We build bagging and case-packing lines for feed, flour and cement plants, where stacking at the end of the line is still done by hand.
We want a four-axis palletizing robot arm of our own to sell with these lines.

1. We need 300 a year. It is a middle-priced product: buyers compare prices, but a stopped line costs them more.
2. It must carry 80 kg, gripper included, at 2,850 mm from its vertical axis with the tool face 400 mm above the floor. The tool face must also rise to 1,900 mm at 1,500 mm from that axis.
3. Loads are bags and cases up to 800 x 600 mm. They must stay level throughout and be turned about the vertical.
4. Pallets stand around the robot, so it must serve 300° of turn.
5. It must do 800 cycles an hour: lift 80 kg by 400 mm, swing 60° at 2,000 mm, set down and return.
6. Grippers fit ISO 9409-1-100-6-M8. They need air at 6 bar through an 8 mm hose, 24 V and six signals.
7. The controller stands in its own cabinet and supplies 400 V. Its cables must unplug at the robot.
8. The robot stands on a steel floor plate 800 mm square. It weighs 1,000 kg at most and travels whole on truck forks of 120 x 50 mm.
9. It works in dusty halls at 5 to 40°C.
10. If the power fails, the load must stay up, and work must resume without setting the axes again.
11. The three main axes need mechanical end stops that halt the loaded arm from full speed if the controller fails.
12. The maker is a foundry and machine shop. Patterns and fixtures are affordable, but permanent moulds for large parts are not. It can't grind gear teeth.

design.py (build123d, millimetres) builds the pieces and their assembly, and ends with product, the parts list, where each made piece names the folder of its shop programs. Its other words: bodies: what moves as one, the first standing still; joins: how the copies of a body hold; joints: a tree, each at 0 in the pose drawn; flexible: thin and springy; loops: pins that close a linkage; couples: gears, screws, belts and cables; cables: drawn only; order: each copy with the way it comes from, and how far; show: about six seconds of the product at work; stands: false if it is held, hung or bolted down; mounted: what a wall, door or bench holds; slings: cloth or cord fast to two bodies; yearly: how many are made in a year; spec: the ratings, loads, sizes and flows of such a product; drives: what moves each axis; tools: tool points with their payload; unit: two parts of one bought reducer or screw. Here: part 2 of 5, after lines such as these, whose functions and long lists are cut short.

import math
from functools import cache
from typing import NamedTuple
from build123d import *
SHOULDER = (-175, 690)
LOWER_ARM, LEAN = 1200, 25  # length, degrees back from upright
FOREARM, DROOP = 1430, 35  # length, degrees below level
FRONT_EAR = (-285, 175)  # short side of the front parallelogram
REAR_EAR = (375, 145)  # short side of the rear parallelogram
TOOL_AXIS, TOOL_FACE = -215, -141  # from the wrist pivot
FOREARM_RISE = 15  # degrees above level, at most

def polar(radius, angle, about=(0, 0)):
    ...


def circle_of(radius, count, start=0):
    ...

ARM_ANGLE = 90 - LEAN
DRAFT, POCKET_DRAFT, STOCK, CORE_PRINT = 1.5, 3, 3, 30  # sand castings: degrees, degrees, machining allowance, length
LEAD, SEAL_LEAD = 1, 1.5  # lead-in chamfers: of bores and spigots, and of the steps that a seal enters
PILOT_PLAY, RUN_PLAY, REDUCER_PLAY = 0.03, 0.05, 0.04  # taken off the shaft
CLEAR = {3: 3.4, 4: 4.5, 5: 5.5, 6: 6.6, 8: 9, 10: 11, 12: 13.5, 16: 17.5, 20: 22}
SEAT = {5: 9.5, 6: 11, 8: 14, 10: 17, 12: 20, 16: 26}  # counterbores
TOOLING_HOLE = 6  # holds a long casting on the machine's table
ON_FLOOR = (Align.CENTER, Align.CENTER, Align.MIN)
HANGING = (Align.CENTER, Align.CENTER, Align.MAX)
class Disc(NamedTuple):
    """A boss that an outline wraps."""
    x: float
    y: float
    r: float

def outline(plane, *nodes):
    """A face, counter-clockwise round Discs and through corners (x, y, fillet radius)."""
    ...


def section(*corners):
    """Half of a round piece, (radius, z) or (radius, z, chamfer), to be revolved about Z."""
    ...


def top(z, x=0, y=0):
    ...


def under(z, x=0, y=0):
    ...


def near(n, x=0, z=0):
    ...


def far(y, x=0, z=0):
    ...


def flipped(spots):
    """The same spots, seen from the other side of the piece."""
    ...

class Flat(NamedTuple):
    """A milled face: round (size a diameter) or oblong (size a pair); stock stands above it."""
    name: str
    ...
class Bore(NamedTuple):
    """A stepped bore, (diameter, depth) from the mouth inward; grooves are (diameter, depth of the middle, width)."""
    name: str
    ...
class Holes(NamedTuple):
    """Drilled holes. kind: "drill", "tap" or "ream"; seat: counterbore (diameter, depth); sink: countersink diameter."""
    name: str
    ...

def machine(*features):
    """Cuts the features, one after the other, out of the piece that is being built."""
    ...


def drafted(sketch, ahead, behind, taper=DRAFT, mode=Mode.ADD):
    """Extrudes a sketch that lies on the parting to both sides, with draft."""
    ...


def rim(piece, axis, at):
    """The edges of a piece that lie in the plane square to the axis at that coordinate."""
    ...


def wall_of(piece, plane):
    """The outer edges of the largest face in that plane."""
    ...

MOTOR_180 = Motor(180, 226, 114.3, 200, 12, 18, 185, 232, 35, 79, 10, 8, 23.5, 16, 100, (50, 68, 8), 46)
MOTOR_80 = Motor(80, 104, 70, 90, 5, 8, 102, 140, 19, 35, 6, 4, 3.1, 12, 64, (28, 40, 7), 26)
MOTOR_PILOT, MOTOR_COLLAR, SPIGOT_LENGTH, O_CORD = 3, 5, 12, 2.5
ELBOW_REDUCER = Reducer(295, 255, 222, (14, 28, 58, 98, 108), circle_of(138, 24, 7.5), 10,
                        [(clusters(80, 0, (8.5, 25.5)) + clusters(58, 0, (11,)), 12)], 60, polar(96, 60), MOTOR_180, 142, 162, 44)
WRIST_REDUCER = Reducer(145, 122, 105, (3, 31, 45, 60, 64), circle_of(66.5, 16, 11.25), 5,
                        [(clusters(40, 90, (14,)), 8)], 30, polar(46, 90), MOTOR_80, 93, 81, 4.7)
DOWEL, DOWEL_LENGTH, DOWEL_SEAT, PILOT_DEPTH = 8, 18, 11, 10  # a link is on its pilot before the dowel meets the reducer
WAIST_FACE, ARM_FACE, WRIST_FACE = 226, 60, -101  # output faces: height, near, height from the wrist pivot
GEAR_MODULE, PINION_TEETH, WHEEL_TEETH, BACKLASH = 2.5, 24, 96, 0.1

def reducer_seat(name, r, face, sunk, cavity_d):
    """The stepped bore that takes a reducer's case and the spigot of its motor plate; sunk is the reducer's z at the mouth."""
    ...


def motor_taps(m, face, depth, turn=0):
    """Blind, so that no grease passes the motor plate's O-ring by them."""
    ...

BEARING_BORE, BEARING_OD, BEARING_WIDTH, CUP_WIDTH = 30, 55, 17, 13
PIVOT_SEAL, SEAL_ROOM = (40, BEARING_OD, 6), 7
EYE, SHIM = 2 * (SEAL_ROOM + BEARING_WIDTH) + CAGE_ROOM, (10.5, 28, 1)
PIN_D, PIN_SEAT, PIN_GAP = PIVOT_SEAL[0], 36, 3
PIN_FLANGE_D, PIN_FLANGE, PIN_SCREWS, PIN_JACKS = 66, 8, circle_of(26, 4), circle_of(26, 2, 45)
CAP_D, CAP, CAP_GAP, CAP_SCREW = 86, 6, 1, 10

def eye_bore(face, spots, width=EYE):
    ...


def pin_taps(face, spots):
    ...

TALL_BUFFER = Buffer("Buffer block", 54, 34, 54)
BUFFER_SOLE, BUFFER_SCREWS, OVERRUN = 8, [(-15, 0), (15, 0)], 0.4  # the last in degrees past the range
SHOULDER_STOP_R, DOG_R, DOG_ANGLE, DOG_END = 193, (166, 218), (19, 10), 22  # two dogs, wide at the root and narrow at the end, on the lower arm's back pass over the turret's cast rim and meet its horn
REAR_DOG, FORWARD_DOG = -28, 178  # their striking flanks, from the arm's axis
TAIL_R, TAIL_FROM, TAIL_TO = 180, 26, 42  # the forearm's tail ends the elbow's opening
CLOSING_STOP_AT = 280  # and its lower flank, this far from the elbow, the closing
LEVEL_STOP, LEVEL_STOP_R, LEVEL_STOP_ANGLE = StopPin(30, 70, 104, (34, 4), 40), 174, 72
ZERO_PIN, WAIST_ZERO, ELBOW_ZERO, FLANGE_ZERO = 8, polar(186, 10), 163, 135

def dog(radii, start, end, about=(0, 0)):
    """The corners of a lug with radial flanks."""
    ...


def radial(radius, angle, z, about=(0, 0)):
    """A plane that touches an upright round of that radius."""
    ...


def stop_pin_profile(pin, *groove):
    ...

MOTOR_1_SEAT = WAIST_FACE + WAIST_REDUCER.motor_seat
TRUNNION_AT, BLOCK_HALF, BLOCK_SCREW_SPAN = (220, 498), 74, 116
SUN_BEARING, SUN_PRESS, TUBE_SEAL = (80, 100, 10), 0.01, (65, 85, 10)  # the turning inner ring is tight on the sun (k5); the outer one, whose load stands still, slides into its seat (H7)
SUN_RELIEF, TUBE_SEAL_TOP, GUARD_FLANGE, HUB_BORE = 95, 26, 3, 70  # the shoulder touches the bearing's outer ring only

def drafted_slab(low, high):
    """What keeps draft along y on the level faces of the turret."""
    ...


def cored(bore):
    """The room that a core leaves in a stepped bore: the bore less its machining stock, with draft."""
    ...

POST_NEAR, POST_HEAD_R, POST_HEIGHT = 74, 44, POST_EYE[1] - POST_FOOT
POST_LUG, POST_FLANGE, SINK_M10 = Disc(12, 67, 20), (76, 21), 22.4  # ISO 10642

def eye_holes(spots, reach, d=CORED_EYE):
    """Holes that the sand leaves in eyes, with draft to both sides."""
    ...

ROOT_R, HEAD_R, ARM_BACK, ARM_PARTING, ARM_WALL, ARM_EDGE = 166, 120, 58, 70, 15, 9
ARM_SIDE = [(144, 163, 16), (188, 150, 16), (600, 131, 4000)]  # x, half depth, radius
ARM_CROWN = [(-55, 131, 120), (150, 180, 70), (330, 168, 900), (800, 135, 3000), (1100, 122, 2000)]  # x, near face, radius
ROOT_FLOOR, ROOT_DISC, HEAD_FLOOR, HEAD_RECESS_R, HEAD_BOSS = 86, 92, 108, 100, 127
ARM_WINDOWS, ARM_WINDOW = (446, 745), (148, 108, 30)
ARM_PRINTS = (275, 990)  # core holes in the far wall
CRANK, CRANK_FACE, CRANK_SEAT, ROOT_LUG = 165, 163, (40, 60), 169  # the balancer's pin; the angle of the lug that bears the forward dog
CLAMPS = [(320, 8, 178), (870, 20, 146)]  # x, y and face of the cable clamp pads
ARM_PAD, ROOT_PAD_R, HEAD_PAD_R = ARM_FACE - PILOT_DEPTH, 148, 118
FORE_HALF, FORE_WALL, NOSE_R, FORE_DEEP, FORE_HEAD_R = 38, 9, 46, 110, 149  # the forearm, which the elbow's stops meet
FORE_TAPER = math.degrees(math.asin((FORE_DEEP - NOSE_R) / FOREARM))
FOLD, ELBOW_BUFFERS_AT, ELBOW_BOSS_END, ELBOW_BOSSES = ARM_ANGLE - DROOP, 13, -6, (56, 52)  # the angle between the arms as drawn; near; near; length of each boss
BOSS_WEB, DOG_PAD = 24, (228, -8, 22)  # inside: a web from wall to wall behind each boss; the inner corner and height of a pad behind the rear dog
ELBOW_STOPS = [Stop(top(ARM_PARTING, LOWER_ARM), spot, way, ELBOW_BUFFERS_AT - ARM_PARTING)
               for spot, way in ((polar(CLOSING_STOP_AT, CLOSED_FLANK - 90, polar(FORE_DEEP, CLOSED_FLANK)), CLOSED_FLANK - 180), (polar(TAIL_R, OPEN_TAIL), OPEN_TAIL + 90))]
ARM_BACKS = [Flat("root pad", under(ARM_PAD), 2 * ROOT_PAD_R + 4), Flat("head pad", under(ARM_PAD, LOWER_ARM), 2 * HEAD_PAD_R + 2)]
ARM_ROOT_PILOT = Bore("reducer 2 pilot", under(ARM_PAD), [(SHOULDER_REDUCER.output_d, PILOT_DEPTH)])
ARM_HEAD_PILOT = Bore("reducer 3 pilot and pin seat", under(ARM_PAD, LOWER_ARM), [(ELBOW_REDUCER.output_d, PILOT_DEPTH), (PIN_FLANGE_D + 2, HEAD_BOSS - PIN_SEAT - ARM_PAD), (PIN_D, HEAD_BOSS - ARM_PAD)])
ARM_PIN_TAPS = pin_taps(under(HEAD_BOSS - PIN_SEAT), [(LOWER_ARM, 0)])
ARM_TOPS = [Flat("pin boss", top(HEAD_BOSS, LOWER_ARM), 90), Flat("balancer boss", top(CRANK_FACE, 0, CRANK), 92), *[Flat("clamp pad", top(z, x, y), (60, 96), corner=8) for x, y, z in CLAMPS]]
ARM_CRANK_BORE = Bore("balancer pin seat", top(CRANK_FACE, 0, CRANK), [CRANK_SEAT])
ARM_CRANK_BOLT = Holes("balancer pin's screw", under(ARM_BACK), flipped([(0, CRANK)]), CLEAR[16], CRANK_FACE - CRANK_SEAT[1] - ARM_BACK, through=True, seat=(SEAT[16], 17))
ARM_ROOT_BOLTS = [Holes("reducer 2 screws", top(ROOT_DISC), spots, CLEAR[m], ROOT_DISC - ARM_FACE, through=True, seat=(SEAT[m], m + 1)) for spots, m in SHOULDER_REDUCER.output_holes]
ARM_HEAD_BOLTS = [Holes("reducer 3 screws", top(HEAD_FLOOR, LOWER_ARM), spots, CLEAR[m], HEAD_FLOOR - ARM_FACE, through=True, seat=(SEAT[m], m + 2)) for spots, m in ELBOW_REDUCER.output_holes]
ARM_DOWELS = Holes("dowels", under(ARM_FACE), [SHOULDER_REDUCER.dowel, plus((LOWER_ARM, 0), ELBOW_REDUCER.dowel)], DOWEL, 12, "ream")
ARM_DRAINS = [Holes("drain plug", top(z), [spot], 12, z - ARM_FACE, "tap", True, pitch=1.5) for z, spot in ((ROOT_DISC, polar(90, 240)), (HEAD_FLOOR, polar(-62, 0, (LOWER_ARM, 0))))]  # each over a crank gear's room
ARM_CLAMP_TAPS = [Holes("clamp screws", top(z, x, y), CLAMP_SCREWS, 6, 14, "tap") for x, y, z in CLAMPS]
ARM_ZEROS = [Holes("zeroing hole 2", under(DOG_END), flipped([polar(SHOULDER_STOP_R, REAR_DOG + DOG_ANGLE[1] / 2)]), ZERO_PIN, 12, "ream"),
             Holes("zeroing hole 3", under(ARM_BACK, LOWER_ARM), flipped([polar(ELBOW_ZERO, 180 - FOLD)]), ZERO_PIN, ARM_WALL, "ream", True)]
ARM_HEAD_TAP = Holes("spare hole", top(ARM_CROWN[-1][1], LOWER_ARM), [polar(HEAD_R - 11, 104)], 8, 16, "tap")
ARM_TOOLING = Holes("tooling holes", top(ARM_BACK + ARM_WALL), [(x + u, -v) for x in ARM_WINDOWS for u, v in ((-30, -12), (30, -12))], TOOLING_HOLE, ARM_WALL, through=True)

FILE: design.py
@cache
def lower_arm_pattern():
    parting = top(ARM_PARTING)
    with BuildPart() as arm:
        drafted(outline(parting, Disc(0, 0, ROOT_R), *[(x, -y, r) for x, y, r in ARM_SIDE], Disc(LOWER_ARM, 0, HEAD_R), *ARM_SIDE[::-1]), 115, ARM_PARTING - ARM_BACK)
        extrude(outline(Plane.XZ, (-200, 0, 0), (1350, 0, 0), (1350, ARM_CROWN[-1][1], 0), *ARM_CROWN[::-1], (-200, ARM_CROWN[0][1], 0)), 200, both=True, mode=Mode.INTERSECT)
        fillet([e for e in arm.edges() if e.bounding_box().min.Z > 100 and not (e.geom_type == GeomType.LINE and e.bounding_box().size.X < 0.01)], ARM_EDGE)
        fillet(wall_of(arm, under(ARM_BACK)), ARM_EDGE - 1)
        for angle, tip, high in ((ROOT_LUG, [(217, -35, 8), (217, 35, 8)], 57), (90, [Disc(CRANK, 0, 43)], 56)):  # the lug and the balancer's boss blend into the root
            blend = [(*polar(ROOT_R - 5, -33), 0), (*polar(ROOT_R + 3, -16), 30)]
            drafted(outline(parting.rotated((0, 0, angle)), *blend, *tip, *[(x, -y, r) for x, y, r in blend[::-1]]), high, ARM_PARTING - ARM_BACK - 0.5)
        extrude(outline(top(ROOT_FLOOR), Disc(0, 0, ROOT_R - 19), (134, -146, 28), (134, 146, 28)), 100, taper=-2, mode=Mode.SUBTRACT)
        with Locations((0, 0, ROOT_FLOOR)):
            Cone(132, 126, ROOT_DISC - ROOT_FLOOR, align=ON_FLOOR)
        loft([outline(top(z), (start, -half, 3), (142, -half, 0), (142, half, 0), (start, half, 3)) for z, start, half in ((ROOT_FLOOR, 10, 17), (ROOT_DISC + 26, 122, 13), (168, 131, 10))], ruled=True)  # rib
        with Locations((LOWER_ARM, 0, HEAD_FLOOR)):
            Cone(HEAD_RECESS_R - 8, HEAD_RECESS_R + 4, 20, align=ON_FLOOR, mode=Mode.SUBTRACT)
            Cone(43, 41, HEAD_BOSS + STOCK - HEAD_FLOOR, align=ON_FLOOR)
        for x, r in ((0, ROOT_PAD_R), (LOWER_ARM, HEAD_PAD_R)):
            with Locations((x, 0, ARM_PARTING)):
                Cone(r - 1, r, ARM_PARTING - ARM_PAD + STOCK, align=HANGING)
        with Locations((0, CRANK, ARM_PARTING)):
            Cone(44.5, 41.5, CRANK_FACE + STOCK - ARM_PARTING, align=ON_FLOOR)
            Cone(44, 44.5, ARM_PARTING - ARM_BACK - 1, align=HANGING)
        with Locations((0, CRANK, CRANK_FACE + STOCK)):
            Cone(CRANK_SEAT[0] / 2 - STOCK - 2, CRANK_SEAT[0] / 2 - STOCK, CRANK_SEAT[1], align=HANGING, mode=Mode.SUBTRACT)
        draft = (ARM_PARTING - DOG_END) * math.tan(math.radians(DRAFT))
        for flank, way in ((REAR_DOG, 1), (FORWARD_DOG, -1)):
            loft([outline(top(z), *dog((DOG_R[0] - 1 + less, DOG_R[1] - 3 * less), *sorted((flank + way * math.degrees(less / SHOULDER_STOP_R), flank + way * wide))))
                  for z, less, wide in zip((ARM_PARTING, DOG_END), (0, draft), DOG_ANGLE)], ruled=True)
        for stop, long in zip(ELBOW_STOPS, ELBOW_BOSSES):
            drafted(outline(stop.parting, *stop.corners(), *stop.corners(long)[::-1]), 0, ARM_PARTING - ELBOW_BOSS_END)
        for x, y, z in CLAMPS:
            with BuildSketch(top(z + STOCK, x + 4, y)):
                RectangleRounded(36, 72, 12)
            extrude(amount=-22, taper=-12)
    return arm.part


@cache
def lower_arm_hollow():
    """The room inside, with the windows and core holes that open it."""
    start, end = 152, LOWER_ARM - 116
    side = [(start, 144, 12), (190, 134, 100), (600, 115, 3000), (end, 106, 12)]
    with BuildPart() as room:
        extrude(outline(top(ARM_BACK + ARM_WALL), *[(x, -y, r) for x, y, r in side], *side[::-1]), 110, taper=DRAFT)
        extrude(outline(Plane.XZ, (0, 0, 0), (1350, 0, 0), (1350, ARM_CROWN[-1][1] - ARM_WALL, 0), *[(x, z - ARM_WALL, r) for x, z, r in ARM_CROWN[:1:-1]], (0, 174, 0)), 200, both=True, mode=Mode.INTERSECT)
        fillet([e for e in room.edges() if not (e.geom_type == GeomType.LINE and (e.bounding_box().size.Z > 25 or e.length > 150 and e.bounding_box().size.X < 0.01 and start + 20 < e.center().X < end - 20))], 6)
        with BuildSketch(top(190)):
            with Locations(*[(x, 0) for x in ARM_WINDOWS]):
                RectangleRounded(*ARM_WINDOW)
        extrude(amount=-90, taper=-1)
        for stop, long in zip(ELBOW_STOPS, ELBOW_BOSSES):
            extrude(outline(stop.parting, *stop.corners(-16, BOSS_WEB), *stop.corners(long + 12, BOSS_WEB)[::-1]), 80, dir=(0, 0, 1), mode=Mode.SUBTRACT)
        x, y, high = DOG_PAD
        extrude(outline(top(ARM_BACK + ARM_WALL), (start - 10, y, 0), (start - 10, -ROOT_R, 0), (x, -ROOT_R, 0), (x, y, 30)), high, taper=10, mode=Mode.SUBTRACT)
        for x in ARM_PRINTS:
            with Locations((x, 0, ARM_BACK + ARM_WALL + 4)):
                Cone(28, 30, 48, align=HANGING)
    return room.part


def make_lower_arm():
    with BuildPart() as arm:
        add(lower_arm_pattern())
        add(lower_arm_hollow(), mode=Mode.SUBTRACT)
        machine(*ARM_BACKS, ARM_ROOT_PILOT, ARM_HEAD_PILOT, ARM_PIN_TAPS, *ARM_TOPS, ARM_CRANK_BORE, ARM_CRANK_BOLT, *ARM_ROOT_BOLTS, *ARM_HEAD_BOLTS, ARM_DOWELS,
                *ARM_DRAINS, *ARM_CLAMP_TAPS, ARM_HEAD_TAP, *[stop.taps for stop in ELBOW_STOPS], *ARM_ZEROS, ARM_TOOLING)
    return arm.part


# ---------------------------------------------------------------- forearm (x from the wrist pivot to the elbow)
FORE_BACK, FORE_RIM, FORE_FLANGE_SEAT = ARM_FACE - ELBOW_REDUCER.motor_seat, 54, ARM_FACE - ELBOW_REDUCER.stations[2]  # the motor's side
FORE_SLOTS, FORE_SLOT, FAR_SLOT = (273, 1106), (146, 40), 96
FORE_CLIPS, MOTOR_3_CLIP = (212, 1006), (1215, 30, -44)
FLANK_PAD, LEVEL_BOSS = (70, 14), (12, 30, 46)  # inside the flank that strikes the closing stop: length, height; round the level stop's pin: half its angle, beyond the pin, far
LEVEL_STOP_AT = polar(LEVEL_STOP_R, LEVEL_STOP_ANGLE, (FOREARM, 0))
FLARE_FROM, FLARE_TO, FLARE_R = 1080, polar(162, 125, (FOREARM, 0)), 600  # the upper side rises to the head


def fore_top(x, lift=0):
    """The plane of the forearm's upper side at x."""
    y = NOSE_R / math.cos(math.radians(FORE_TAPER)) + x * math.tan(math.radians(FORE_TAPER))
    return Plane((x, y, 0), (*polar(1, FORE_TAPER), 0), (*polar(1, FORE_TAPER + 90), 0)).offset(lift)


FORE_FACE = Flat("nose face", top(FORE_HALF), 92)
FORE_BACKS = [Flat("nose back", under(-FORE_HALF), 92), Flat("motor 3 seat", under(FORE_BACK, FOREARM), 242)]
FORE_BORE = eye_bore(top(FORE_HALF), [(0, 0)], 2 * FORE_HALF)
FORE_SEAT = reducer_seat("reducer 3 seat", ELBOW_REDUCER, top(FORE_HALF, FOREARM), ARM_FACE - FORE_HALF, 234)
FORE_CASE_TAPS = Holes("reducer 3 screws", top(FORE_FLANGE_SEAT, FOREARM), ELBOW_REDUCER.case_holes, 10, 23, "tap")
FORE_MOTOR_TAPS = motor_taps(MOTOR_180, under(FORE_BACK, FOREARM), 19)
FORE_GREASE = Holes("grease inlet 3", radial(FORE_HEAD_R - 0.8, 0, -46, (FOREARM, 0)), [(0, 0)], 8, 32, "tap", True, pitch=1)
FORE_CLIP_TAPS = [Holes("cable clip", fore_top(x, 7.9), [(0, -14)], 6, 12, "tap") for x in FORE_CLIPS]
FORE_FAR_CLIP_TAP = Holes("cable clip", under(MOTOR_3_CLIP[2], *MOTOR_3_CLIP[:2]), [(0, 0)], 6, FORE_WALL - FORE_HALF - MOTOR_3_CLIP[2], "tap", True)
FORE_ZERO = Holes("zeroing hole", under(0, FOREARM), [(-ELBOW_ZERO, 0)], ZERO_PIN, FORE_HALF, "ream", True, sink=ZERO_PIN + 2)
FORE_ZERO_WAY = Holes("gauge pin's way in", under(-FORE_HALF, FOREARM), FORE_ZERO.spots, FORE_ZERO.sink + 2, FORE_HALF)
FORE_STOP_FACE = Flat("level stop's boss", top(FORE_HALF, *LEVEL_STOP_AT), 112)
FORE_STOP_SEAT = Bore("level stop's pin", FORE_STOP_FACE.face, [(LEVEL_STOP.d, LEVEL_STOP.depth)])
FORE_STOP_BOLT = Holes("level stop's screw", under(-LEVEL_BOSS[2], *LEVEL_STOP_AT), [(0, 0)], CLEAR[12], LEVEL_BOSS[2] + FORE_HALF - LEVEL_STOP.depth, through=True)
LEVEL_PIN_TAP = Holes("screw", under(-LEVEL_STOP.depth), [(0, 0)], 12, 20, "tap", sink=14)
FORE_TOOLING = Holes("tooling holes", top(FORE_WALL - FORE_HALF), [(x + u, 0) for x in FORE_SLOTS for u in (-60, 60)], TOOLING_HOLE, FORE_WALL, through=True)


@cache
def forearm_pattern():
    with BuildPart() as arm:
        flare = [(FOREARM - 40, FORE_DEEP + 16, 20), (*FLARE_TO, 60), (FLARE_FROM, fore_top(FLARE_FROM).origin.Y, FLARE_R)]
        drafted(outline(Plane.XY, Disc(0, 0, NOSE_R), Disc(FOREARM, 0, FORE_DEEP), *flare), FORE_HALF - 0.5, FORE_HALF - 0.5)
        fillet(wall_of(arm, top(FORE_HALF - 0.5)) + wall_of(arm, under(0.5 - FORE_HALF)), 7)
        with Locations((FOREARM, 0, 0)):
            Cone(FORE_HEAD_R, FORE_HEAD_R - 0.2, FORE_FLANGE_SEAT + STOCK, align=ON_FLOOR)
            Cone(FORE_HEAD_R - 1, FORE_HEAD_R, FORE_RIM, align=HANGING)
            with Locations((0, 0, -FORE_RIM)):
                Cone(117, FORE_HEAD_R - 1, STOCK - FORE_BACK - FORE_RIM, align=HANGING)
        drafted(outline(Plane.XY, *dog((FORE_HEAD_R - 10, TAIL_R + TALL_BUFFER.long / 2), TAIL_FROM, TAIL_TO, (FOREARM, 0))), ELBOW_BUFFERS_AT + TALL_BUFFER.wide / 2 + 2, FORE_RIM - 2)
        half, beyond, back = LEVEL_BOSS
        root = [(*polar(FORE_HEAD_R - 10, LEVEL_STOP_ANGLE + 1.5 * way * half, (FOREARM, 0)), 0) for way in (1, -1)]
        drafted(outline(Plane.XY, *root, Disc(*LEVEL_STOP_AT, beyond + 1)), FORE_HALF + STOCK, back)
        with Locations(MOTOR_3_CLIP):
            Cone(12, 15, 8, align=ON_FLOOR)
        Cone(38, 37, FORE_HALF + STOCK, align=ON_FLOOR)
        Cone(37, 38, FORE_HALF + STOCK, align=HANGING)
        for x in FORE_CLIPS:
            pad = fore_top(x)
            drafted(outline(Plane(pad.origin, pad.x_dir, (0, 0, 1)), (-30, -4, 0), (30, -4, 0), (18, 8, 5), (-18, 8, 5)), 26, 26, 1)
        eye_holes([(0, 0)], 45)
    return arm.part


@cache
def forearm_hollow():
    start, end = 62, FOREARM - ELBOW_ZERO - 12
    y0, y1, knee = (fore_top(x).origin.Y - FORE_WALL for x in (start, end, FLARE_FROM))
    flared = knee + (FLARE_TO[1] - FORE_WALL - knee) * (end - FLARE_FROM) / (FLARE_TO[0] - FLARE_FROM)
    with BuildPart() as room:
        drafted(outline(Plane.XY, (start, -y0, 14), (end, -y1, 14), (end, flared, 14), (FLARE_FROM, knee, FLARE_R), (start, y0, 14)), FORE_HALF - FORE_WALL, FORE_HALF - FORE_WALL)
        fillet(wall_of(room, top(FORE_HALF - FORE_WALL)) + wall_of(room, under(FORE_WALL - FORE_HALF)), 6)
        (long, high), x = FLANK_PAD, FOREARM - CLOSING_STOP_AT
        y = FORE_WALL - fore_top(x).origin.Y
        extrude(outline(Plane.XY, (x - long, y - 4, 0), (x + long, y - 8, 0), (x + long / 2, y + high, 20), (x - long / 2, y + high, 20)), FORE_HALF, both=True, mode=Mode.SUBTRACT)
        for long, way in ((FORE_SLOT[0], 1), (FAR_SLOT, -1)):
            with BuildSketch():
                with Locations(*[(x, 0) for x in FORE_SLOTS]):
                    SlotOverall(long + 2, FORE_SLOT[1] + 2)
            extrude(amount=way * (FORE_HALF + 25), taper=DRAFT)
    return room.part


def make_forearm():
    with BuildPart() as arm:
        add(forearm_pattern())
        add([forearm_hollow(), cored(FORE_SEAT)], mode=Mode.SUBTRACT)
        machine(FORE_FACE, *FORE_BACKS, FORE_BORE, FORE_SEAT, FORE_CASE_TAPS, FORE_MOTOR_TAPS, FORE_GREASE, *FORE_CLIP_TAPS, FORE_FAR_CLIP_TAP, FORE_ZERO_WAY, FORE_ZERO,
                FORE_STOP_FACE, FORE_STOP_SEAT, FORE_STOP_BOLT, FORE_TOOLING)
    return arm.part


def make_level_stop_pin():
    with BuildPart() as pin:
        revolve(section(*stop_pin_profile(LEVEL_STOP)), Axis.Z)
        machine(LEVEL_PIN_TAP)
    return pin.part


# ---------------------------------------------------------------- elbow plate (origin on the elbow axis)
PLATE_NEAR, PLATE_HALF, PLATE_WEB, EAR_R, HUB_R = 164, 16, 8, 38, 50
HUB_BACK = HEAD_BOSS + PIN_GAP - PLATE_NEAR
EARS = [FRONT_EAR, REAR_EAR]
LEVEL_LUG_R, LEVEL_LUG_ANGLE, LEVEL_LUG_END = (158, 188), 13, 126  # the level stop's lug; the last is near
LEVEL_LUG_FLANK = LEVEL_STOP_ANGLE - FOREARM_RISE - OVERRUN - math.degrees(math.asin((LEVEL_STOP.buffer_d / 2 - 0.6) / LEVEL_STOP_R))
PLATE_FACES = [Flat("ear faces", top(PIN_SEAT / 2), 2 * EAR_R + 2, spots=EARS), Flat("hub face", top(HUB_BACK + EYE), 2 * HUB_R + 2)]
PLATE_BACKS = [Flat("ear backs", under(-PIN_SEAT / 2), 2 * EAR_R + 2, spots=flipped(EARS)), Flat("hub back", under(HUB_BACK), 2 * HUB_R + 2)]
PLATE_HUB_BORE = eye_bore(top(HUB_BACK + EYE), [(0, 0)])
PLATE_PIN_SEATS = Bore("pin seats", top(PIN_SEAT / 2), [(PIN_D, PIN_SEAT)], EARS)
PLATE_PIN_TAPS = pin_taps(top(PIN_SEAT / 2), EARS)
PLATE_TOOLING = Holes("tooling holes", top(PLATE_WEB), [(-72, 84), (-100, 132), (96, 78), (255, 128)], TOOLING_HOLE, 2 * PLATE_WEB, through=True)


def pockets(sketch_at, face, web):
    """The same shallow pocket in both sides of a flat casting, with a fillet at its floor."""
    for way in (1, -1):
        with BuildPart(mode=Mode.PRIVATE) as sand:
            extrude(sketch_at(top(way * face)), -way * (face - web), taper=8)
            fillet(rim(sand, Axis.Z, way * web), 3)
        add(sand.part, mode=Mode.SUBTRACT)


@cache
def elbow_plate_casting():
    with BuildPart() as plate:
        drafted(outline(Plane.XY, Disc(0, 0, HUB_R), (190, 88, 500), Disc(*REAR_EAR, EAR_R), (70, 132, 1500), Disc(*FRONT_EAR, EAR_R), (-150, 84, 500)), PLATE_HALF, PLATE_HALF)
        fillet(wall_of(plate, top(PLATE_HALF)) + wall_of(plate, under(-PLATE_HALF)), 4)
        pockets(lambda plane: outline(plane, (-48, 30, 8), (0, 62, 50), (52, 26, 8), (186, 103, 400), (326, 121, 12), (326, 158, 16), (70, 117, 1200), (-238, 186, 16), (-246, 140, 14), (-142, 97, 300)), PLATE_HALF, PLATE_WEB)
        for spot, r, high, low in [(ear, EAR_R - 1, PIN_SEAT / 2, -PIN_SEAT / 2) for ear in EARS] + [((0, 0), HUB_R - 1, HUB_BACK + EYE, HUB_BACK)]:
            with Locations(spot):
                Cone(r, r - 1, high + STOCK, align=ON_FLOOR)
                Cone(r - 1, r, STOCK - low, align=HANGING)
        drafted(outline(Plane.XY, *dog(LEVEL_LUG_R, LEVEL_LUG_FLANK - LEVEL_LUG_ANGLE, LEVEL_LUG_FLANK)), 0, PLATE_NEAR - LEVEL_LUG_END)
        drafted(outline(Plane.XY, (12, 54, 24), (84, 118, 22), (-52, 118, 20)), 20, 20, taper=-POCKET_DRAFT, mode=Mode.SUBTRACT)
        eye_holes([(0, 0)], 40)
        eye_holes(EARS, 25, PIN_D - 7)
    return plate.part


def make_elbow_plate():
    with BuildPart() as plate:
        add(elbow_plate_casting())
        machine(*PLATE_FACES, *PLATE_BACKS, PLATE_HUB_BORE, PLATE_PIN_SEATS, PLATE_PIN_TAPS, PLATE_TOOLING)
    return plate.part


# ---------------------------------------------------------------- levelling links (x from the lower eye to the upper one)
LINK_NEAR = PLATE_NEAR - PIN_SEAT / 2 - PIN_GAP - EYE / 2  # middle of the eyes that hang on the plate
LINK_HALF, LINK_WEB, LINK_DEPTH, LINK_FLANGE, LINK_RIB, LINK_EYE_R = 19, 6, 54, 8, 14, 47
FRONT_EYES = [(0, 0), (FOREARM, 0)]
FRONT_FACES = Flat("eye faces", top(EYE / 2), 2 * LINK_EYE_R + 2, spots=FRONT_EYES)
FRONT_BACKS = Flat("eye backs", under(-EYE / 2), 2 * LINK_EYE_R + 2, spots=FRONT_EYES)
FRONT_BORES = eye_bore(top(EYE / 2), FRONT_EYES)
FRONT_TOOLING = Holes("tooling holes", top(LINK_WEB), [(x, 0) for x in (90, 150, FOREARM - 150, FOREARM - 90)], TOOLING_HOLE, 2 * LINK_WEB, through=True)
REAR_BOW, REAR_DEPTH, REAR_NEAR = 138, 66, POST_NEAR + EYE / 2 + PIN_GAP + PIN_SEAT / 2
REAR_R = (LOWER_ARM ** 2 / 4 + REAR_BOW ** 2) / (2 * REAR_BOW)
REAR_CENTRE, REAR_SWEEP = (LOWER_ARM / 2, REAR_R - REAR_BOW), math.degrees(math.asin(LOWER_ARM / 2 / REAR_R))
REAR_EYE_TOP = LINK_NEAR + EYE / 2 - REAR_NEAR
REAR_FACES = [Flat("lower eye face", top(PIN_SEAT / 2), 2 * LINK_EYE_R + 2), Flat("upper eye face", top(REAR_EYE_TOP, LOWER_ARM), 2 * LINK_EYE_R + 2)]
REAR_BACKS = [Flat("lower eye back", under(-PIN_SEAT / 2), 2 * LINK_EYE_R + 2), Flat("upper eye back", under(REAR_EYE_TOP - EYE, LOWER_ARM), 2 * LINK_EYE_R + 2)]
REAR_BORE = eye_bore(top(REAR_EYE_TOP), [(LOWER_ARM, 0)])
REAR_PIN_SEAT = Bore("pin seat", top(PIN_SEAT / 2), [(PIN_D, PIN_SEAT)])
REAR_PIN_TAPS = pin_taps(top(PIN_SEAT / 2), [(0, 0)])
REAR_TOOLING = Holes("tooling holes", top(LINK_WEB), [polar(REAR_R, 270 + way * (REAR_SWEEP - a), REAR_CENTRE) for way in (-1, 1) for a in (4, 10)], TOOLING_HOLE, 2 * LINK_WEB, through=True)


def eye_boss(spot, r, high, low):
    with Locations(spot):
        Cone(r - 0.5, r - 1.5, high + STOCK, align=ON_FLOOR)
        Cone(r - 1.5, r - 0.5, STOCK - low, align=HANGING)


@cache
def front_link_casting():
    def bays(plane):
        with BuildSketch(plane) as sketch:
            ends = [58, FOREARM / 3, 2 * FOREARM / 3, FOREARM - 58]
            for a, b in zip(ends, ends[1:]):
                with Locations(((a + b) / 2, 0)):
                    RectangleRounded(b - a - LINK_RIB, LINK_DEPTH - 2 * LINK_FLANGE, 7)
        return sketch.sketch

    with BuildPart() as link:
        with BuildSketch() as side:
            with Locations((FOREARM / 2, 0)):
                Rectangle(FOREARM, LINK_DEPTH)
            with Locations(*FRONT_EYES):
                Circle(LINK_EYE_R)
            fillet([v for v in side.vertices() if abs(abs(v.Y) - LINK_DEPTH / 2) < 0.01], 60)
        extrude(amount=LINK_HALF, taper=DRAFT, both=True)
        fillet(wall_of(link, top(LINK_HALF)) + wall_of(link, under(-LINK_HALF)), 3)
        pockets(bays, LINK_HALF, LINK_WEB)
        for spot in FRONT_EYES:
            eye_boss(spot, LINK_EYE_R, EYE / 2, -EYE / 2)
        eye_holes(FRONT_EYES, 30)
    return link.part


def make_front_link():
    with BuildPart() as link:
        add(front_link_casting())
        machine(FRONT_FACES, FRONT_BACKS, FRONT_BORES, FRONT_TOOLING)
    return link.part


def bowed_bays(plane):
    """Two pockets along the rear link's arc, with a rib between them."""
    with BuildSketch(plane) as bays:
        with Locations(REAR_CENTRE):
            Circle(REAR_R + REAR_DEPTH / 2 - LINK_FLANGE)
            Circle(REAR_R - REAR_DEPTH / 2 + LINK_FLANGE, mode=Mode.SUBTRACT)
        Polygon(REAR_CENTRE, *[polar(1.2 * REAR_R, 270 + way * (REAR_SWEEP - 2.6), REAR_CENTRE) for way in (-1, 1)], align=None, mode=Mode.INTERSECT)
        with Locations((LOWER_ARM / 2, -REAR_BOW)):
            Rectangle(LINK_RIB, 2 * REAR_DEPTH, mode=Mode.SUBTRACT)
        fillet(bays.vertices(), 9)
    return bays.sketch

@cache
def rear_link_casting():
    half = PIN_SEAT / 2 - 0.5
    with BuildPart() as link:
        reach = REAR_SWEEP - 3.4
        flanks = []
        for r in (REAR_R + REAR_DEPTH / 2, REAR_R - REAR_DEPTH / 2):
            ends = [polar(r, 270 + way * reach, REAR_CENTRE) for way in (-1, 1)]
            flanks.append([(*ends[0], 50), (*polar(r / math.cos(math.radians(reach - 1)), 270, REAR_CENTRE), r), (*ends[1], 50)])
        drafted(outline(Plane.XY, Disc(0, 0, LINK_EYE_R), *flanks[0], Disc(LOWER_ARM, 0, LINK_EYE_R), *flanks[1][::-1]), half, half)
        fillet(wall_of(link, top(half)) + wall_of(link, under(-half)), 3)
        pockets(bowed_bays, half, LINK_WEB)
        eye_boss((0, 0), LINK_EYE_R, PIN_SEAT / 2, -PIN_SEAT / 2)
        eye_boss((LOWER_ARM, 0), LINK_EYE_R, REAR_EYE_TOP, REAR_EYE_TOP - EYE)
        eye_holes([(LOWER_ARM, 0)], 40)
        eye_holes([(0, 0)], 25, PIN_D - 7)
    return link.part


def make_rear_link():
    with BuildPart() as link:
        add(rear_link_casting())
        machine(*REAR_FACES, *REAR_BACKS, REAR_BORE, REAR_PIN_SEAT, REAR_PIN_TAPS, REAR_TOOLING)
    return link.part


# ---------------------------------------------------------------- wrist housing (origin on the wrist pivot, parted on y = 0)
CHEEK_OUT, CHEEK_IN, FAR_CHEEK, FORK_HALF, BARREL_R, WRIST_BOSS_R = 81, 56, 74, FORE_HALF + PIN_GAP, 80, 45
WRIST_UNDER, WRIST_TOP = WRIST_FACE + WRIST_REDUCER.stations[1], WRIST_FACE + WRIST_REDUCER.motor_seat
EAR_OUT = LINK_NEAR - EYE / 2 - PIN_GAP
WRIST_CAP_SEAT, WRIST_PIN_SEAT = 82, FORK_HALF + PIN_SEAT
WRIST_WINDOW = (-168, 56, 39)
BRACKET_AT, BRACKET_TILT, BRACKET_SCREWS = (-288, 88), 18, [(0, -28), (0, 28)]
BRACKET_PLANE = Plane((BRACKET_AT[0], -CHEEK_IN, BRACKET_AT[1]), (-math.cos(math.radians(BRACKET_TILT)), 0, -math.sin(math.radians(BRACKET_TILT))), (0, 1, 0))

WRIST_UNDER_FACE = Flat("reducer 4 face", under(WRIST_UNDER, TOOL_AXIS), 2 * BARREL_R + 2, 5)
WRIST_SEAT = reducer_seat("reducer 4 seat", WRIST_REDUCER, under(WRIST_UNDER, TOOL_AXIS), WRIST_REDUCER.stations[1], 110)
WRIST_CASE_TAPS = Holes("reducer 4 screws", under(WRIST_FACE + WRIST_REDUCER.stations[2], TOOL_AXIS), flipped(WRIST_REDUCER.case_holes), 5, 13, "tap")
WRIST_MOTOR_FACE = Flat("motor 4 seat", top(WRIST_TOP, TOOL_AXIS), (76, 76), corner=5)
WRIST_MOTOR_TAPS = motor_taps(MOTOR_80, top(WRIST_TOP, TOOL_AXIS), 12)
WRIST_FACES = [Flat("pivot boss", near(WRIST_CAP_SEAT), 2 * WRIST_BOSS_R + 2), Flat("ear", near(EAR_OUT, *FRONT_EAR), 2 * WRIST_BOSS_R + 2)]
WRIST_BACKS = [Flat("far pivot boss", far(WRIST_PIN_SEAT), 2 * WRIST_BOSS_R + 2), Flat("ear back", far(PIN_SEAT - EAR_OUT, *FRONT_EAR), 80)]
WRIST_PIN_RELIEF = Bore("pin's way in", far(WRIST_PIN_SEAT), [(PIN_D + 1, 16)])
WRIST_CAP_BORE = Bore("pivot bore, both cheeks", near(WRIST_CAP_SEAT), [(PIN_D, WRIST_CAP_SEAT + WRIST_PIN_SEAT - 16)])
WRIST_EAR_BORE = Bore("pin seat", near(EAR_OUT, *FRONT_EAR), [(PIN_D, PIN_SEAT)])
WRIST_PIN_TAPS = [pin_taps(far(WRIST_PIN_SEAT), [(0, 0)]), pin_taps(far(PIN_SEAT - EAR_OUT, *FRONT_EAR), [(0, 0)])]
WRIST_BRACKET_TAPS = Holes("bracket screws", BRACKET_PLANE, BRACKET_SCREWS, 6, CHEEK_OUT - CHEEK_IN, "tap", True)
WRIST_GREASE = Holes("grease inlet 4", Plane((TOOL_AXIS, BARREL_R, WRIST_FACE + 63), (1, 0, 0), (0, 1, 0)), [(0, 0)], 8, 27, "tap", True, pitch=1)
WRIST_CLIP_TAP = Holes("cable clip", far(FAR_CHEEK), flipped([(-104, -22)]), 6, 14, "tap")
WRIST_ZERO = Holes("zeroing hole", radial(BARREL_R, FLANGE_ZERO, WRIST_UNDER + 22, (TOOL_AXIS, 0)), [(0, 0)], ZERO_PIN, 7, "ream")
NEAR_CHEEK = [Disc(0, 0, WRIST_BOSS_R), Disc(*FRONT_EAR, WRIST_BOSS_R), (-277, 14, 30), (-277, WRIST_UNDER + 1, 32), (-185, WRIST_UNDER + 1, 80)]
FAR_CHEEK_SIDE = [Disc(0, 0, WRIST_BOSS_R), (-185, WRIST_TOP - 6, 60), (-235, WRIST_TOP - 6, 0), (-235, WRIST_UNDER + 1, 0), (-185, WRIST_UNDER + 1, 80)]


@cache
def wrist_casting():
    with BuildPart() as cheek:
        extrude(outline(near(CHEEK_IN), *NEAR_CHEEK), CHEEK_OUT - CHEEK_IN, taper=DRAFT)
        fillet(wall_of(cheek, near(CHEEK_OUT)), 4)
        with Locations(near(CHEEK_IN, *WRIST_WINDOW[:2])):
            Cone(WRIST_WINDOW[2], WRIST_WINDOW[2] + 1, CHEEK_OUT - CHEEK_IN, align=ON_FLOOR, mode=Mode.SUBTRACT)
    with BuildPart() as barrel:
        with Locations((TOOL_AXIS, 0, WRIST_UNDER - 5)):
            Cylinder(BARREL_R, WRIST_TOP - WRIST_UNDER + 4, align=ON_FLOOR)
        fillet(barrel.edges().sort_by(Axis.Z)[-1], 7)
        extrude(drafted_slab(WRIST_UNDER - 4, WRIST_TOP - 2), 400, both=True, mode=Mode.INTERSECT)
        with BuildSketch(WRIST_MOTOR_FACE.face.offset(STOCK)):  # the motor's pad
            RectangleRounded(WRIST_MOTOR_FACE.size[0] - 3, WRIST_MOTOR_FACE.size[1] - 3, 5)
        extrude(amount=-9, taper=-POCKET_DRAFT)
    with BuildPart() as wrist:
        add([cheek.part, barrel.part])
        with BuildPart(mode=Mode.SUBTRACT) as sand:
            extrude(outline(near(CHEEK_OUT), (-256, -52, 8), (-180, -52, 80), (-56, -34, 6), (-62, 14, 50), (-42, 54, 6), (-222, 165, 6), (-240, 130, 40), (-272, 116, 8), (-256, 24, 40)), -6, taper=15)
            fillet(rim(sand, Axis.Y, 6 - CHEEK_OUT), 3)
        with BuildPart() as back:
            extrude(outline(near(-FORK_HALF - 3), *FAR_CHEEK_SIDE), FORK_HALF + 3 - FAR_CHEEK, taper=DRAFT)
            fillet([e for e in wall_of(back, far(FAR_CHEEK)) if e.center().X > -230], 4)
        for spot, inner, outer in (((0, 0), FORK_HALF, WRIST_CAP_SEAT + STOCK), (FRONT_EAR, EAR_OUT - PIN_SEAT - STOCK, EAR_OUT + STOCK)):
            with Locations(near(CHEEK_IN + 1, *spot)):
                Cone(WRIST_BOSS_R - 0.5, WRIST_BOSS_R - 1.5, outer - CHEEK_IN - 1, align=ON_FLOOR)
                Cone(37, 39, CHEEK_IN + 1 - inner, align=HANGING)
        with Locations(far(FORK_HALF + 4)):
            Cone(WRIST_BOSS_R - 0.5, WRIST_BOSS_R - 1.5, WRIST_PIN_SEAT + STOCK - FORK_HALF - 4, align=ON_FLOOR)
            Cone(37, 39, 4, align=HANGING)
    return wrist.part


def make_wrist_housing():
    with BuildPart() as wrist:
        add(wrist_casting())
        machine(WRIST_UNDER_FACE, WRIST_SEAT, WRIST_CASE_TAPS, WRIST_MOTOR_FACE, WRIST_MOTOR_TAPS, *WRIST_FACES, *WRIST_BACKS, WRIST_PIN_RELIEF, WRIST_CAP_BORE, WRIST_EAR_BORE,
                *WRIST_PIN_TAPS, WRIST_BRACKET_TAPS, WRIST_GREASE, WRIST_CLIP_TAP, WRIST_ZERO)
    return wrist.part


# ---------------------------------------------------------------- pivot pins and caps (z = 0 under the pin's flange)
PIN_SHOULDER = PIN_SEAT + PIN_GAP + SEAL_ROOM
CAP_PILOT, WRIST_CAP_BORE_DEPTH = 2, 34
PIN_LENGTH = PIN_SEAT + PIN_GAP + EYE - SEAL_ROOM - CAP_PILOT - SHIM[2]
WRIST_PIN_LENGTH = PIN_SEAT + PIN_GAP + 2 * FORE_HALF - SEAL_ROOM + WRIST_CAP_BORE_DEPTH - SHIM[2]
PIN_FIT, TIGHT_JOURNAL, JOURNAL = PIN_D - PILOT_PLAY, BEARING_BORE + 0.01, BEARING_BORE - 0.01  # the journals are k5 and g5
PIN_STEP = PIN_SHOULDER + BEARING_WIDTH
PIN_BOLTS = Holes("flange screws", top(PIN_FLANGE), PIN_SCREWS, CLEAR[5], PIN_FLANGE, through=True, seat=(SEAT[5], 5))
PIN_JACK_TAPS = Holes("jacking holes", top(PIN_FLANGE), PIN_JACKS, 5, PIN_FLANGE, "tap", True)
CAP_HUB, WRIST_CAP_HUB = SEAL_ROOM + CAP_GAP, WRIST_CAP_SEAT + 0.5 - FORE_HALF + SEAL_ROOM


def pin_profile(length):
    return [(0, PIN_FLANGE), (PIN_FLANGE_D / 2, PIN_FLANGE, 1), (PIN_FLANGE_D / 2, 0), (PIN_FIT / 2, 0), (PIN_FIT / 2, -PIN_SHOULDER, 1),
            (TIGHT_JOURNAL / 2, -PIN_SHOULDER), (TIGHT_JOURNAL / 2, -PIN_STEP), (JOURNAL / 2, -PIN_STEP), (JOURNAL / 2, -length, LEAD), (0, -length)]


def pin_tap(length):
    return Holes("cap screw", under(-length), [(0, 0)], CAP_SCREW, 24, "tap")


def make_pivot_pin(length=PIN_LENGTH):
    with BuildPart() as pin:
        revolve(section(*pin_profile(length)), Axis.Z)
        machine(pin_tap(length), PIN_BOLTS, PIN_JACK_TAPS)
    return pin.part


def make_wrist_pin():
    return make_pivot_pin(WRIST_PIN_LENGTH)


# A cap's z = 0 is its outer face; its hub runs in the seal and sets the bearing's inner ring.
CAP_PROFILE = [(0, 0), (CAP_D / 2, 0, 1), (CAP_D / 2, -CAP), (PIN_FIT / 2, -CAP), (PIN_FIT / 2, -CAP - CAP_HUB, 1), (BEARING_BORE / 2 - 0.05, -CAP - CAP_HUB),
               (BEARING_BORE / 2 - 0.05, -CAP - CAP_HUB - CAP_PILOT, 0.5), (0, -CAP - CAP_HUB - CAP_PILOT)]
WRIST_CAP_PROFILE = [(0, 0), (CAP_D / 2, 0, 1), (CAP_D / 2, -CAP), (PIN_FIT / 2, -CAP), (PIN_FIT / 2, -CAP - WRIST_CAP_HUB, 1), (0, -CAP - WRIST_CAP_HUB)]
CAP_BOLT = Holes("cap screw", top(0), [(0, 0)], CLEAR[CAP_SCREW], CAP + WRIST_CAP_HUB, through=True, sink=SINK_M10)
WRIST_CAP_SOCKET = Bore("pin's end", under(-CAP - WRIST_CAP_HUB), [(BEARING_BORE + RUN_PLAY, WRIST_CAP_BORE_DEPTH)], lead=0.5)


def make_pivot_cap():
    with BuildPart() as cap:
        revolve(section(*CAP_PROFILE), Axis.Z)
        machine(CAP_BOLT)
    return cap.part


def make_wrist_cap():
    with BuildPart() as cap:
        revolve(section(*WRIST_CAP_PROFILE), Axis.Z)
        machine(WRIST_CAP_SOCKET, CAP_BOLT)
    return cap.part


# ---------------------------------------------------------------- motor plates (z = 0 on the casting)
O_GROOVE_DEPTH, O_GROOVE_WIDTH, O_GROOVE_AT = 2, 3.4, 6


def grooved(r, low, high):
    """The corners of an O-ring groove in a round of that radius, from z = low to z = high or back."""
    return [(r, low), (r - O_GROOVE_DEPTH, low), (r - O_GROOVE_DEPTH, high), (r, high)]


def motor_plate_profile(m):
    r = (m.spigot - PILOT_PLAY) / 2
    return [(0, m.plate), (m.corner / 2, m.plate, 1), (m.corner / 2, 0, 0.5), (r, 0), *grooved(r, O_GROOVE_WIDTH / 2 - O_GROOVE_AT, -O_GROOVE_WIDTH / 2 - O_GROOVE_AT),
            (r, -SPIGOT_LENGTH, LEAD), (0, -SPIGOT_LENGTH)]


def motor_plate_bore(m):
    return Bore("motor pilot and seal seat", top(m.plate), [(m.pilot, MOTOR_PILOT + 1), (m.seal[1], m.plate + SPIGOT_LENGTH - 3), (m.seal[0] + 4, m.plate + SPIGOT_LENGTH)], lead=0.5, sealing=(1,))


def motor_plate_bolts(m):
    return Holes("motor screws", top(m.plate), circle_of(m.pcd / 2, 4, 45), CLEAR[m.screw], m.plate, through=True)


def motor_plate(m):
    with BuildPart() as plate:
        revolve(section(*motor_plate_profile(m)), Axis.Z)
        machine(motor_plate_bore(m), motor_plate_bolts(m))
    return plate.part


def make_large_motor_plate():
    return motor_plate(MOTOR_180)


def make_wrist_motor_plate():
    return motor_plate(MOTOR_80)


# ---------------------------------------------------------------- first gear stage and cable tube of axis 1
# Both gears are hobbed in steel tempered to 300 HB, and their teeth are not quenched afterwards. The flanks bear 560 MPa at the waist's peak torque, of 700 allowed.
WHEEL_Z, WHEEL_WIDTH, WHEEL_BORE, WHEEL_SCREWS = 354, 22, 86, circle_of(54, 8)
PINION_Z, PINION_WIDTH = 352, 26
PINION_LENGTH = MOTOR_1_SEAT + MOTOR_180.plate - MOTOR_COLLAR - PINION_Z
KEY_PROUD = 3  # parallel keys, DIN 6885
PINION_KEYWAY = MOTOR_180.shaft / 2 + KEY_PROUD + 0.3
PINION_PROFILE = [(0, PINION_LENGTH), (MOTOR_180.seal[0] / 2, PINION_LENGTH, 1.5), (MOTOR_180.seal[0] / 2, PINION_WIDTH), (GEAR_MODULE * (PINION_TEETH + 2) / 2, PINION_WIDTH),
                  (GEAR_MODULE * (PINION_TEETH + 2) / 2, 0), (0, 0)]
PINION_BORE = Bore("motor shaft", top(PINION_LENGTH), [(MOTOR_180.shaft + 0.02, PINION_LENGTH)], lead=0.5)
WHEEL_PROFILE = [(0, WHEEL_WIDTH), (GEAR_MODULE * (WHEEL_TEETH + 2) / 2, WHEEL_WIDTH), (GEAR_MODULE * (WHEEL_TEETH + 2) / 2, 0), (0, 0)]
WHEEL_PILOT = Bore("pilot", under(0), [(WHEEL_BORE, WHEEL_WIDTH)])
WHEEL_BOLTS = Holes("wheel screws", top(WHEEL_WIDTH), WHEEL_SCREWS, CLEAR[6], WHEEL_WIDTH, through=True)
PINION_WASHER = 6
PINION_WASHER_PROFILE = [(0, 0), (22, 0, 1), (22, -PINION_WASHER), (17.4, -PINION_WASHER), (17.4, -PINION_WASHER - 2, 0.5), (0, -PINION_WASHER - 2)]
PINION_WASHER_BOLT = Holes("end screw", top(0), [(0, 0)], CLEAR[8], PINION_WASHER + 2, through=True, sink=17.9)
TUBE_BORE, TUBE_SPIGOT, TUBE_FLANGE, TUBE_LENGTH, TUBE_SCREWS = 56, 75, 8, 187, circle_of(44, 4, 45)
TUBE_PROFILE = [(0, TUBE_LENGTH), (TUBE_SEAL[0] / 2, TUBE_LENGTH, 1.5), (TUBE_SEAL[0] / 2, SPIGOT_LENGTH), (TUBE_SPIGOT / 2 - 0.02, SPIGOT_LENGTH, LEAD),
                *grooved(TUBE_SPIGOT / 2 - 0.02, O_GROOVE_AT + O_GROOVE_WIDTH / 2, O_GROOVE_AT - O_GROOVE_WIDTH / 2), (TUBE_SPIGOT / 2 - 0.02, 0), (49.5, 0), (49.5, -TUBE_FLANGE, 1), (0, -TUBE_FLANGE)]
TUBE_WAYS = [Bore("cable way", top(TUBE_LENGTH), [(TUBE_BORE, 93)], lead=1.5), Bore("cable way", under(-TUBE_FLANGE), [(TUBE_BORE, 104)], lead=3)]
TUBE_BOLTS = Holes("tube screws", under(-TUBE_FLANGE), TUBE_SCREWS, CLEAR[6], TUBE_FLANGE, through=True)
# The guard turns with the turret and keeps the cables off the tube's mouth; the tube's seal shuts it in. z = 0 under its flange.
GUARD_BORE, GUARD_LENGTH, GUARD_FLARE = 52, 20, 8
GUARD_PROFILE = [(0, GUARD_LENGTH), (HUB_BORE / 2 - 0.1, GUARD_LENGTH, 0.5), (HUB_BORE / 2 - 0.1, GUARD_FLANGE), (TUBE_SEAL[1] / 2 - 0.15, GUARD_FLANGE), (TUBE_SEAL[1] / 2 - 0.15, 0, 0.5), (0, 0)]
GUARD_WAY = Bore("cable way", under(0), [(TUBE_SEAL[0] + 1, 4), (GUARD_BORE, GUARD_LENGTH)], lead=0.5, sealing=(1,))


def spur_teeth(teeth):
    """Involute teeth of 20 degrees, one of them on +x."""
    pitch_r = GEAR_MODULE * teeth / 2
    base_r, root_r, tip_r = pitch_r * math.cos(math.radians(20)), pitch_r - 1.25 * GEAR_MODULE, pitch_r + GEAR_MODULE
    involute = lambda r: math.degrees(math.tan(a := math.acos(min(base_r / r, 1))) - a)
    half = 90 / teeth - math.degrees(BACKLASH / 2 / pitch_r) + involute(pitch_r)
    start = max(base_r, root_r)
    radii = [start + (tip_r - start) * k / 4 for k in range(5)]
    with BuildSketch() as gear:
        with BuildLine():
            for k in range(teeth):
                mid, foot = 360 * k / teeth, half - involute(start)
                for way in (-1, 1):
                    Spline(*[polar(r, mid + way * (half - involute(r))) for r in radii])
                    if start > root_r:
                        Line(polar(root_r, mid + way * foot), polar(start, mid + way * foot))
                ThreePointArc(*[polar(tip_r, mid + way * (half - involute(tip_r))) for way in (-1, 0, 1)])
                ThreePointArc(*[polar(root_r, mid + a) for a in (foot, 180 / teeth, 360 / teeth - foot)])
        make_face()
    return gear.sketch


def make_waist_pinion():
    with BuildPart() as pinion:
        revolve(section(*PINION_PROFILE[:3], (0, PINION_WIDTH)), Axis.Z)
        extrude(spur_teeth(PINION_TEETH), PINION_WIDTH)
        machine(PINION_BORE)
        Box(PINION_KEYWAY, MOTOR_180.key, PINION_LENGTH, align=(Align.MIN, Align.CENTER, Align.MIN), mode=Mode.SUBTRACT)
    return pinion.part


def make_waist_wheel():
    with BuildPart() as wheel:
        extrude(spur_teeth(WHEEL_TEETH), WHEEL_WIDTH)
        machine(WHEEL_PILOT, WHEEL_BOLTS)
    return wheel.part


def make_pinion_washer():
    with BuildPart() as washer:
        revolve(section(*PINION_WASHER_PROFILE), Axis.Z)
        machine(PINION_WASHER_BOLT)
    return washer.part


def make_cable_tube():
    with BuildPart() as tube:
        revolve(section(*TUBE_PROFILE), Axis.Z)
        machine(*TUBE_WAYS, TUBE_BOLTS)
    return tube.part


def make_cable_guard():
    with BuildPart() as guard:
        revolve(section(*GUARD_PROFILE), Axis.Z)
        machine(GUARD_WAY)
        fillet(min(rim(guard, Axis.Z, GUARD_LENGTH), key=lambda e: e.radius), GUARD_FLARE)
    return guard.part


# ---------------------------------------------------------------- tool flange (z = 0 on its face): ISO 9409-1-100-6-M8
FLANGE_D, FLANGE_SEAT = 125, WRIST_FACE - TOOL_FACE
FLANGE_PROFILE = [(0, FLANGE_SEAT + 2), (FLANGE_D / 2, FLANGE_SEAT + 2, 1), (FLANGE_D / 2, 0, 2), (0, 0)]
FLANGE_BORES = [Bore("reducer pilot", top(FLANGE_SEAT + 2), [(WRIST_REDUCER.output_d, 2)], lead=0.5), Bore("tool pilot", under(0), [(63, 8)])]
FLANGE_BOLTS = Holes("reducer screws", under(0), flipped(WRIST_REDUCER.output_holes[0][0]), CLEAR[8], FLANGE_SEAT, through=True, seat=(SEAT[8], 12))
FLANGE_TOOL_TAPS = Holes("tool screws", under(0), circle_of(50, 6), 8, 16, "tap")
FLANGE_TOOL_DOWEL = Holes("tool dowel", under(0), flipped([polar(50, 30)]), 8, 10, "ream")
FLANGE_DOWEL = Holes("dowel", top(FLANGE_SEAT), [WRIST_REDUCER.dowel], DOWEL, 12, "ream")
FLANGE_ZERO_HOLE = Holes("zeroing hole", radial(FLANGE_D / 2, FLANGE_ZERO, FLANGE_SEAT - 10), [(0, 0)], ZERO_PIN, 7, "ream")
FLANGE_DRAIN = Holes("drain plug", under(FLANGE_BORES[1].steps[0][1]), [(0, 0)], 12, FLANGE_SEAT - FLANGE_BORES[1].steps[0][1], "tap", True, pitch=1.5)


def make_tool_flange():
    with BuildPart() as flange:
        revolve(section(*FLANGE_PROFILE), Axis.Z)
        machine(*FLANGE_BORES, FLANGE_BOLTS, FLANGE_TOOL_TAPS, FLANGE_TOOL_DOWEL, FLANGE_DOWEL, FLANGE_DRAIN, FLANGE_ZERO_HOLE)
    return flange.part


# ---------------------------------------------------------------- balancer (z along it from the arm's pin, x toward the near side)
# Charged as drawn with 30 cm3 of oil, which wets seals, bush and piston, and with nitrogen to 137 bar at 20 degrees, which leaves 130 at 5. The shoulder's range takes 165 mm of its stroke, which bring 187 bar at rest,
# 211 in a quick stroke and 227 if it is also 20 degrees warmer. A crash into the forward block takes 192 mm, and 197 if the block is crushed down to its screws.
# It is read at the gauge, and the controller stops the robot when the shoulder's holding current shows a loss of a tenth. It is let down at the valve before its pin or blocks come off.
CRANK_AT = polar(CRANK, ARM_ANGLE + 90, SHOULDER)
BALANCER_LENGTH = math.dist(CRANK_AT, TRUNNION_AT)
HEAD_D, HEAD_FLATS, HEAD_FLAT_END, VALVE_AT, PORTS_AT = 88, 54, 50, 61, 58
BARREL_D, BARREL_BORE, BARREL_FROM, BARREL_TO = 75, 60, 72, 359
PLUG_THREAD, PLUG_PITCH, PLUG_RELIEF, PLUG_THREADED, PLUG_LENGTH = 64, 2, 4, 18, 36
PLUG_GROOVE, BACK_UP = 27.5, (BARREL_BORE - 2 * O_GROOVE_DEPTH, BARREL_BORE, 1.4)  # from the plug's shoulder; a PTFE ring closes the gap behind each O-ring
BUSH, EYE_BUSH, BUSH_PRESS = (30, 34, 25), (CRANK_SEAT[0], 44, 25), 0.04  # wrapped bushes, ISO 3547: they bring their oversize to seats of H7
ROD_D, ROD_SPIGOT, STROKE, PISTON, PISTON_SPIGOT = 35, 22, 200, 12, 4
ROD_FROM = BARREL_FROM + PLUG_LENGTH + STROKE + PISTON
ROD_GROUND, CHROME = ROD_D - 0.09, 0.025  # f7 once it is plated
GLAND_COLLAR, GLAND_NECK, GUIDE_BUSH, ROD_SEAL = 6, (58, 9), (ROD_D, 39, 20), (ROD_D, 45, 7)
ROD_SEALS_AT, WIPER, WIPER_AT = (27, 37.5), (ROD_D, 43, 4), 46.5  # the middles of their grooves, from the gland's tip
TRUNNION_D, TRUNNION_FLATS, BLOCK, BLOCK_CAP = 70, 36, 30, (BUSH[1], 4)
ROD_TO = round(BALANCER_LENGTH - TRUNNION_FLATS / 2)
ROD_LENGTH = ROD_TO - ROD_FROM


def plug_profile(shoulder, way):
    """A threaded plug with an O-ring land that closes the barrel, from its shoulder to its tip."""
    land, at = (BARREL_BORE - REDUCER_PLAY) / 2, lambda s: shoulder + way * s
    return [(30.4, at(0)), (30.4, at(PLUG_RELIEF)), (PLUG_THREAD / 2, at(PLUG_RELIEF)), (PLUG_THREAD / 2, at(PLUG_THREADED), 1.4), (land, at(PLUG_THREADED)),
            *grooved(land, at(PLUG_GROOVE), at(PLUG_GROOVE + BACK_UP[2] + O_GROOVE_WIDTH)), (land, at(PLUG_LENGTH), LEAD), (0, at(PLUG_LENGTH))]


HEAD_PROFILE = [(HEAD_D / 2, 0), (HEAD_D / 2, BARREL_FROM - 4), (BARREL_D / 2, BARREL_FROM), *plug_profile(BARREL_FROM, 1)]
HEAD_SIDE = Plane((HEAD_FLATS / 2, 0, 0), (0, 0, -1), (1, 0, 0))
HEAD_CHEEKS = [Flat("cheek", Plane((way * HEAD_FLATS / 2, 0, 0), (0, 0, -1), (way, 0, 0)), (2 * HEAD_FLAT_END, 120), (HEAD_D - HEAD_FLATS) / 2) for way in (1, -1)]
HEAD_EYE = Bore("bush seat", HEAD_SIDE, [(EYE_BUSH[1], HEAD_FLATS)], back=LEAD)
HEAD_CENTRE = Holes("centre hole", under(-HEAD_D / 2), [(0, 0)], 6, 6)
HEAD_ROOM = Bore("gas room", top(BARREL_FROM + PLUG_LENGTH), [(44, PLUG_LENGTH)])
HEAD_GAS_WAY = Holes("gas way", top(BARREL_FROM + PLUG_LENGTH), [(0, 0)], 8, BARREL_FROM + PLUG_LENGTH - PORTS_AT + 4)
HEAD_VALVE = Holes("charging valve", HEAD_SIDE.offset((HEAD_D - HEAD_FLATS) / 2), [(-VALVE_AT, 0)], 8, 18, "tap", seat=(16, 6), pitch=1)
HEAD_VALVE_WAY = Holes("gas way", HEAD_VALVE.face, HEAD_VALVE.spots, 5, HEAD_D / 2)
HEAD_PORTS = [Holes(name, radial(HEAD_D / 2 + 1, angle, PORTS_AT), [(0, 0)], 8, 19, "tap", seat=(16, 7), pitch=1) for name, angle in (("gauge", -90), ("burst plug", 90))]
HEAD_PORT_WAYS = [Holes("gas way", port.face, port.spots, HEAD_VALVE_WAY.d, HEAD_D / 2 - 1) for port in HEAD_PORTS]
BARREL_PROFILE = [(0, BARREL_TO), (BARREL_D / 2, BARREL_TO, 0.5), (BARREL_D / 2, BARREL_FROM, 0.5), (0, BARREL_FROM)]
BARREL_MOUTH = [(PLUG_THREAD / 2, 0), (PLUG_THREAD / 2, 18.5), (PLUG_THREAD / 2 + 0.2, 18.5), (PLUG_THREAD / 2 + 0.2, 22), (31, 22), (BARREL_BORE / 2, 25)]  # radius, depth
GLAND_END = BARREL_TO + GLAND_COLLAR + GLAND_NECK[1]
GLAND_PROFILE = [(0, GLAND_END), (GLAND_NECK[0] / 2, GLAND_END, 1), (GLAND_NECK[0] / 2, BARREL_TO + GLAND_COLLAR), (BARREL_D / 2, BARREL_TO + GLAND_COLLAR, 1), (BARREL_D / 2, BARREL_TO, 0.5),
                 *plug_profile(BARREL_TO, -1)]
GLAND_BORE = Bore("bush seat and seal grooves", under(BARREL_TO - PLUG_LENGTH), [(GUIDE_BUSH[1], GUIDE_BUSH[2] + 1), (ROD_D + 0.3, GLAND_END - BARREL_TO + PLUG_LENGTH)],
                  grooves=[*[(ROD_SEAL[1], z, ROD_SEAL[2] + 1) for z in ROD_SEALS_AT], (WIPER[1], WIPER_AT, WIPER[2])])
GLAND_PIN_HOLES = Holes("pin spanner", top(BARREL_TO + GLAND_COLLAR), circle_of(33, 2), 4, 4)
ROD_PROFILE = [(0, ROD_LENGTH + TRUNNION_FLATS - 1), (ROD_SPIGOT / 2 - 0.02, ROD_LENGTH + TRUNNION_FLATS - 1, LEAD), (ROD_SPIGOT / 2 - 0.02, ROD_LENGTH), (ROD_GROUND / 2, ROD_LENGTH, 2),
               (ROD_GROUND / 2, 0, 1), (ROD_SPIGOT / 2 - 0.02, 0), (ROD_SPIGOT / 2 - 0.02, -PISTON_SPIGOT, LEAD), (0, -PISTON_SPIGOT)]
ROD_TAPS = [Holes("end screw", face, [(0, 0)], 12, 26, "tap") for face in (top(ROD_LENGTH + TRUNNION_FLATS - 1), under(-PISTON_SPIGOT))]
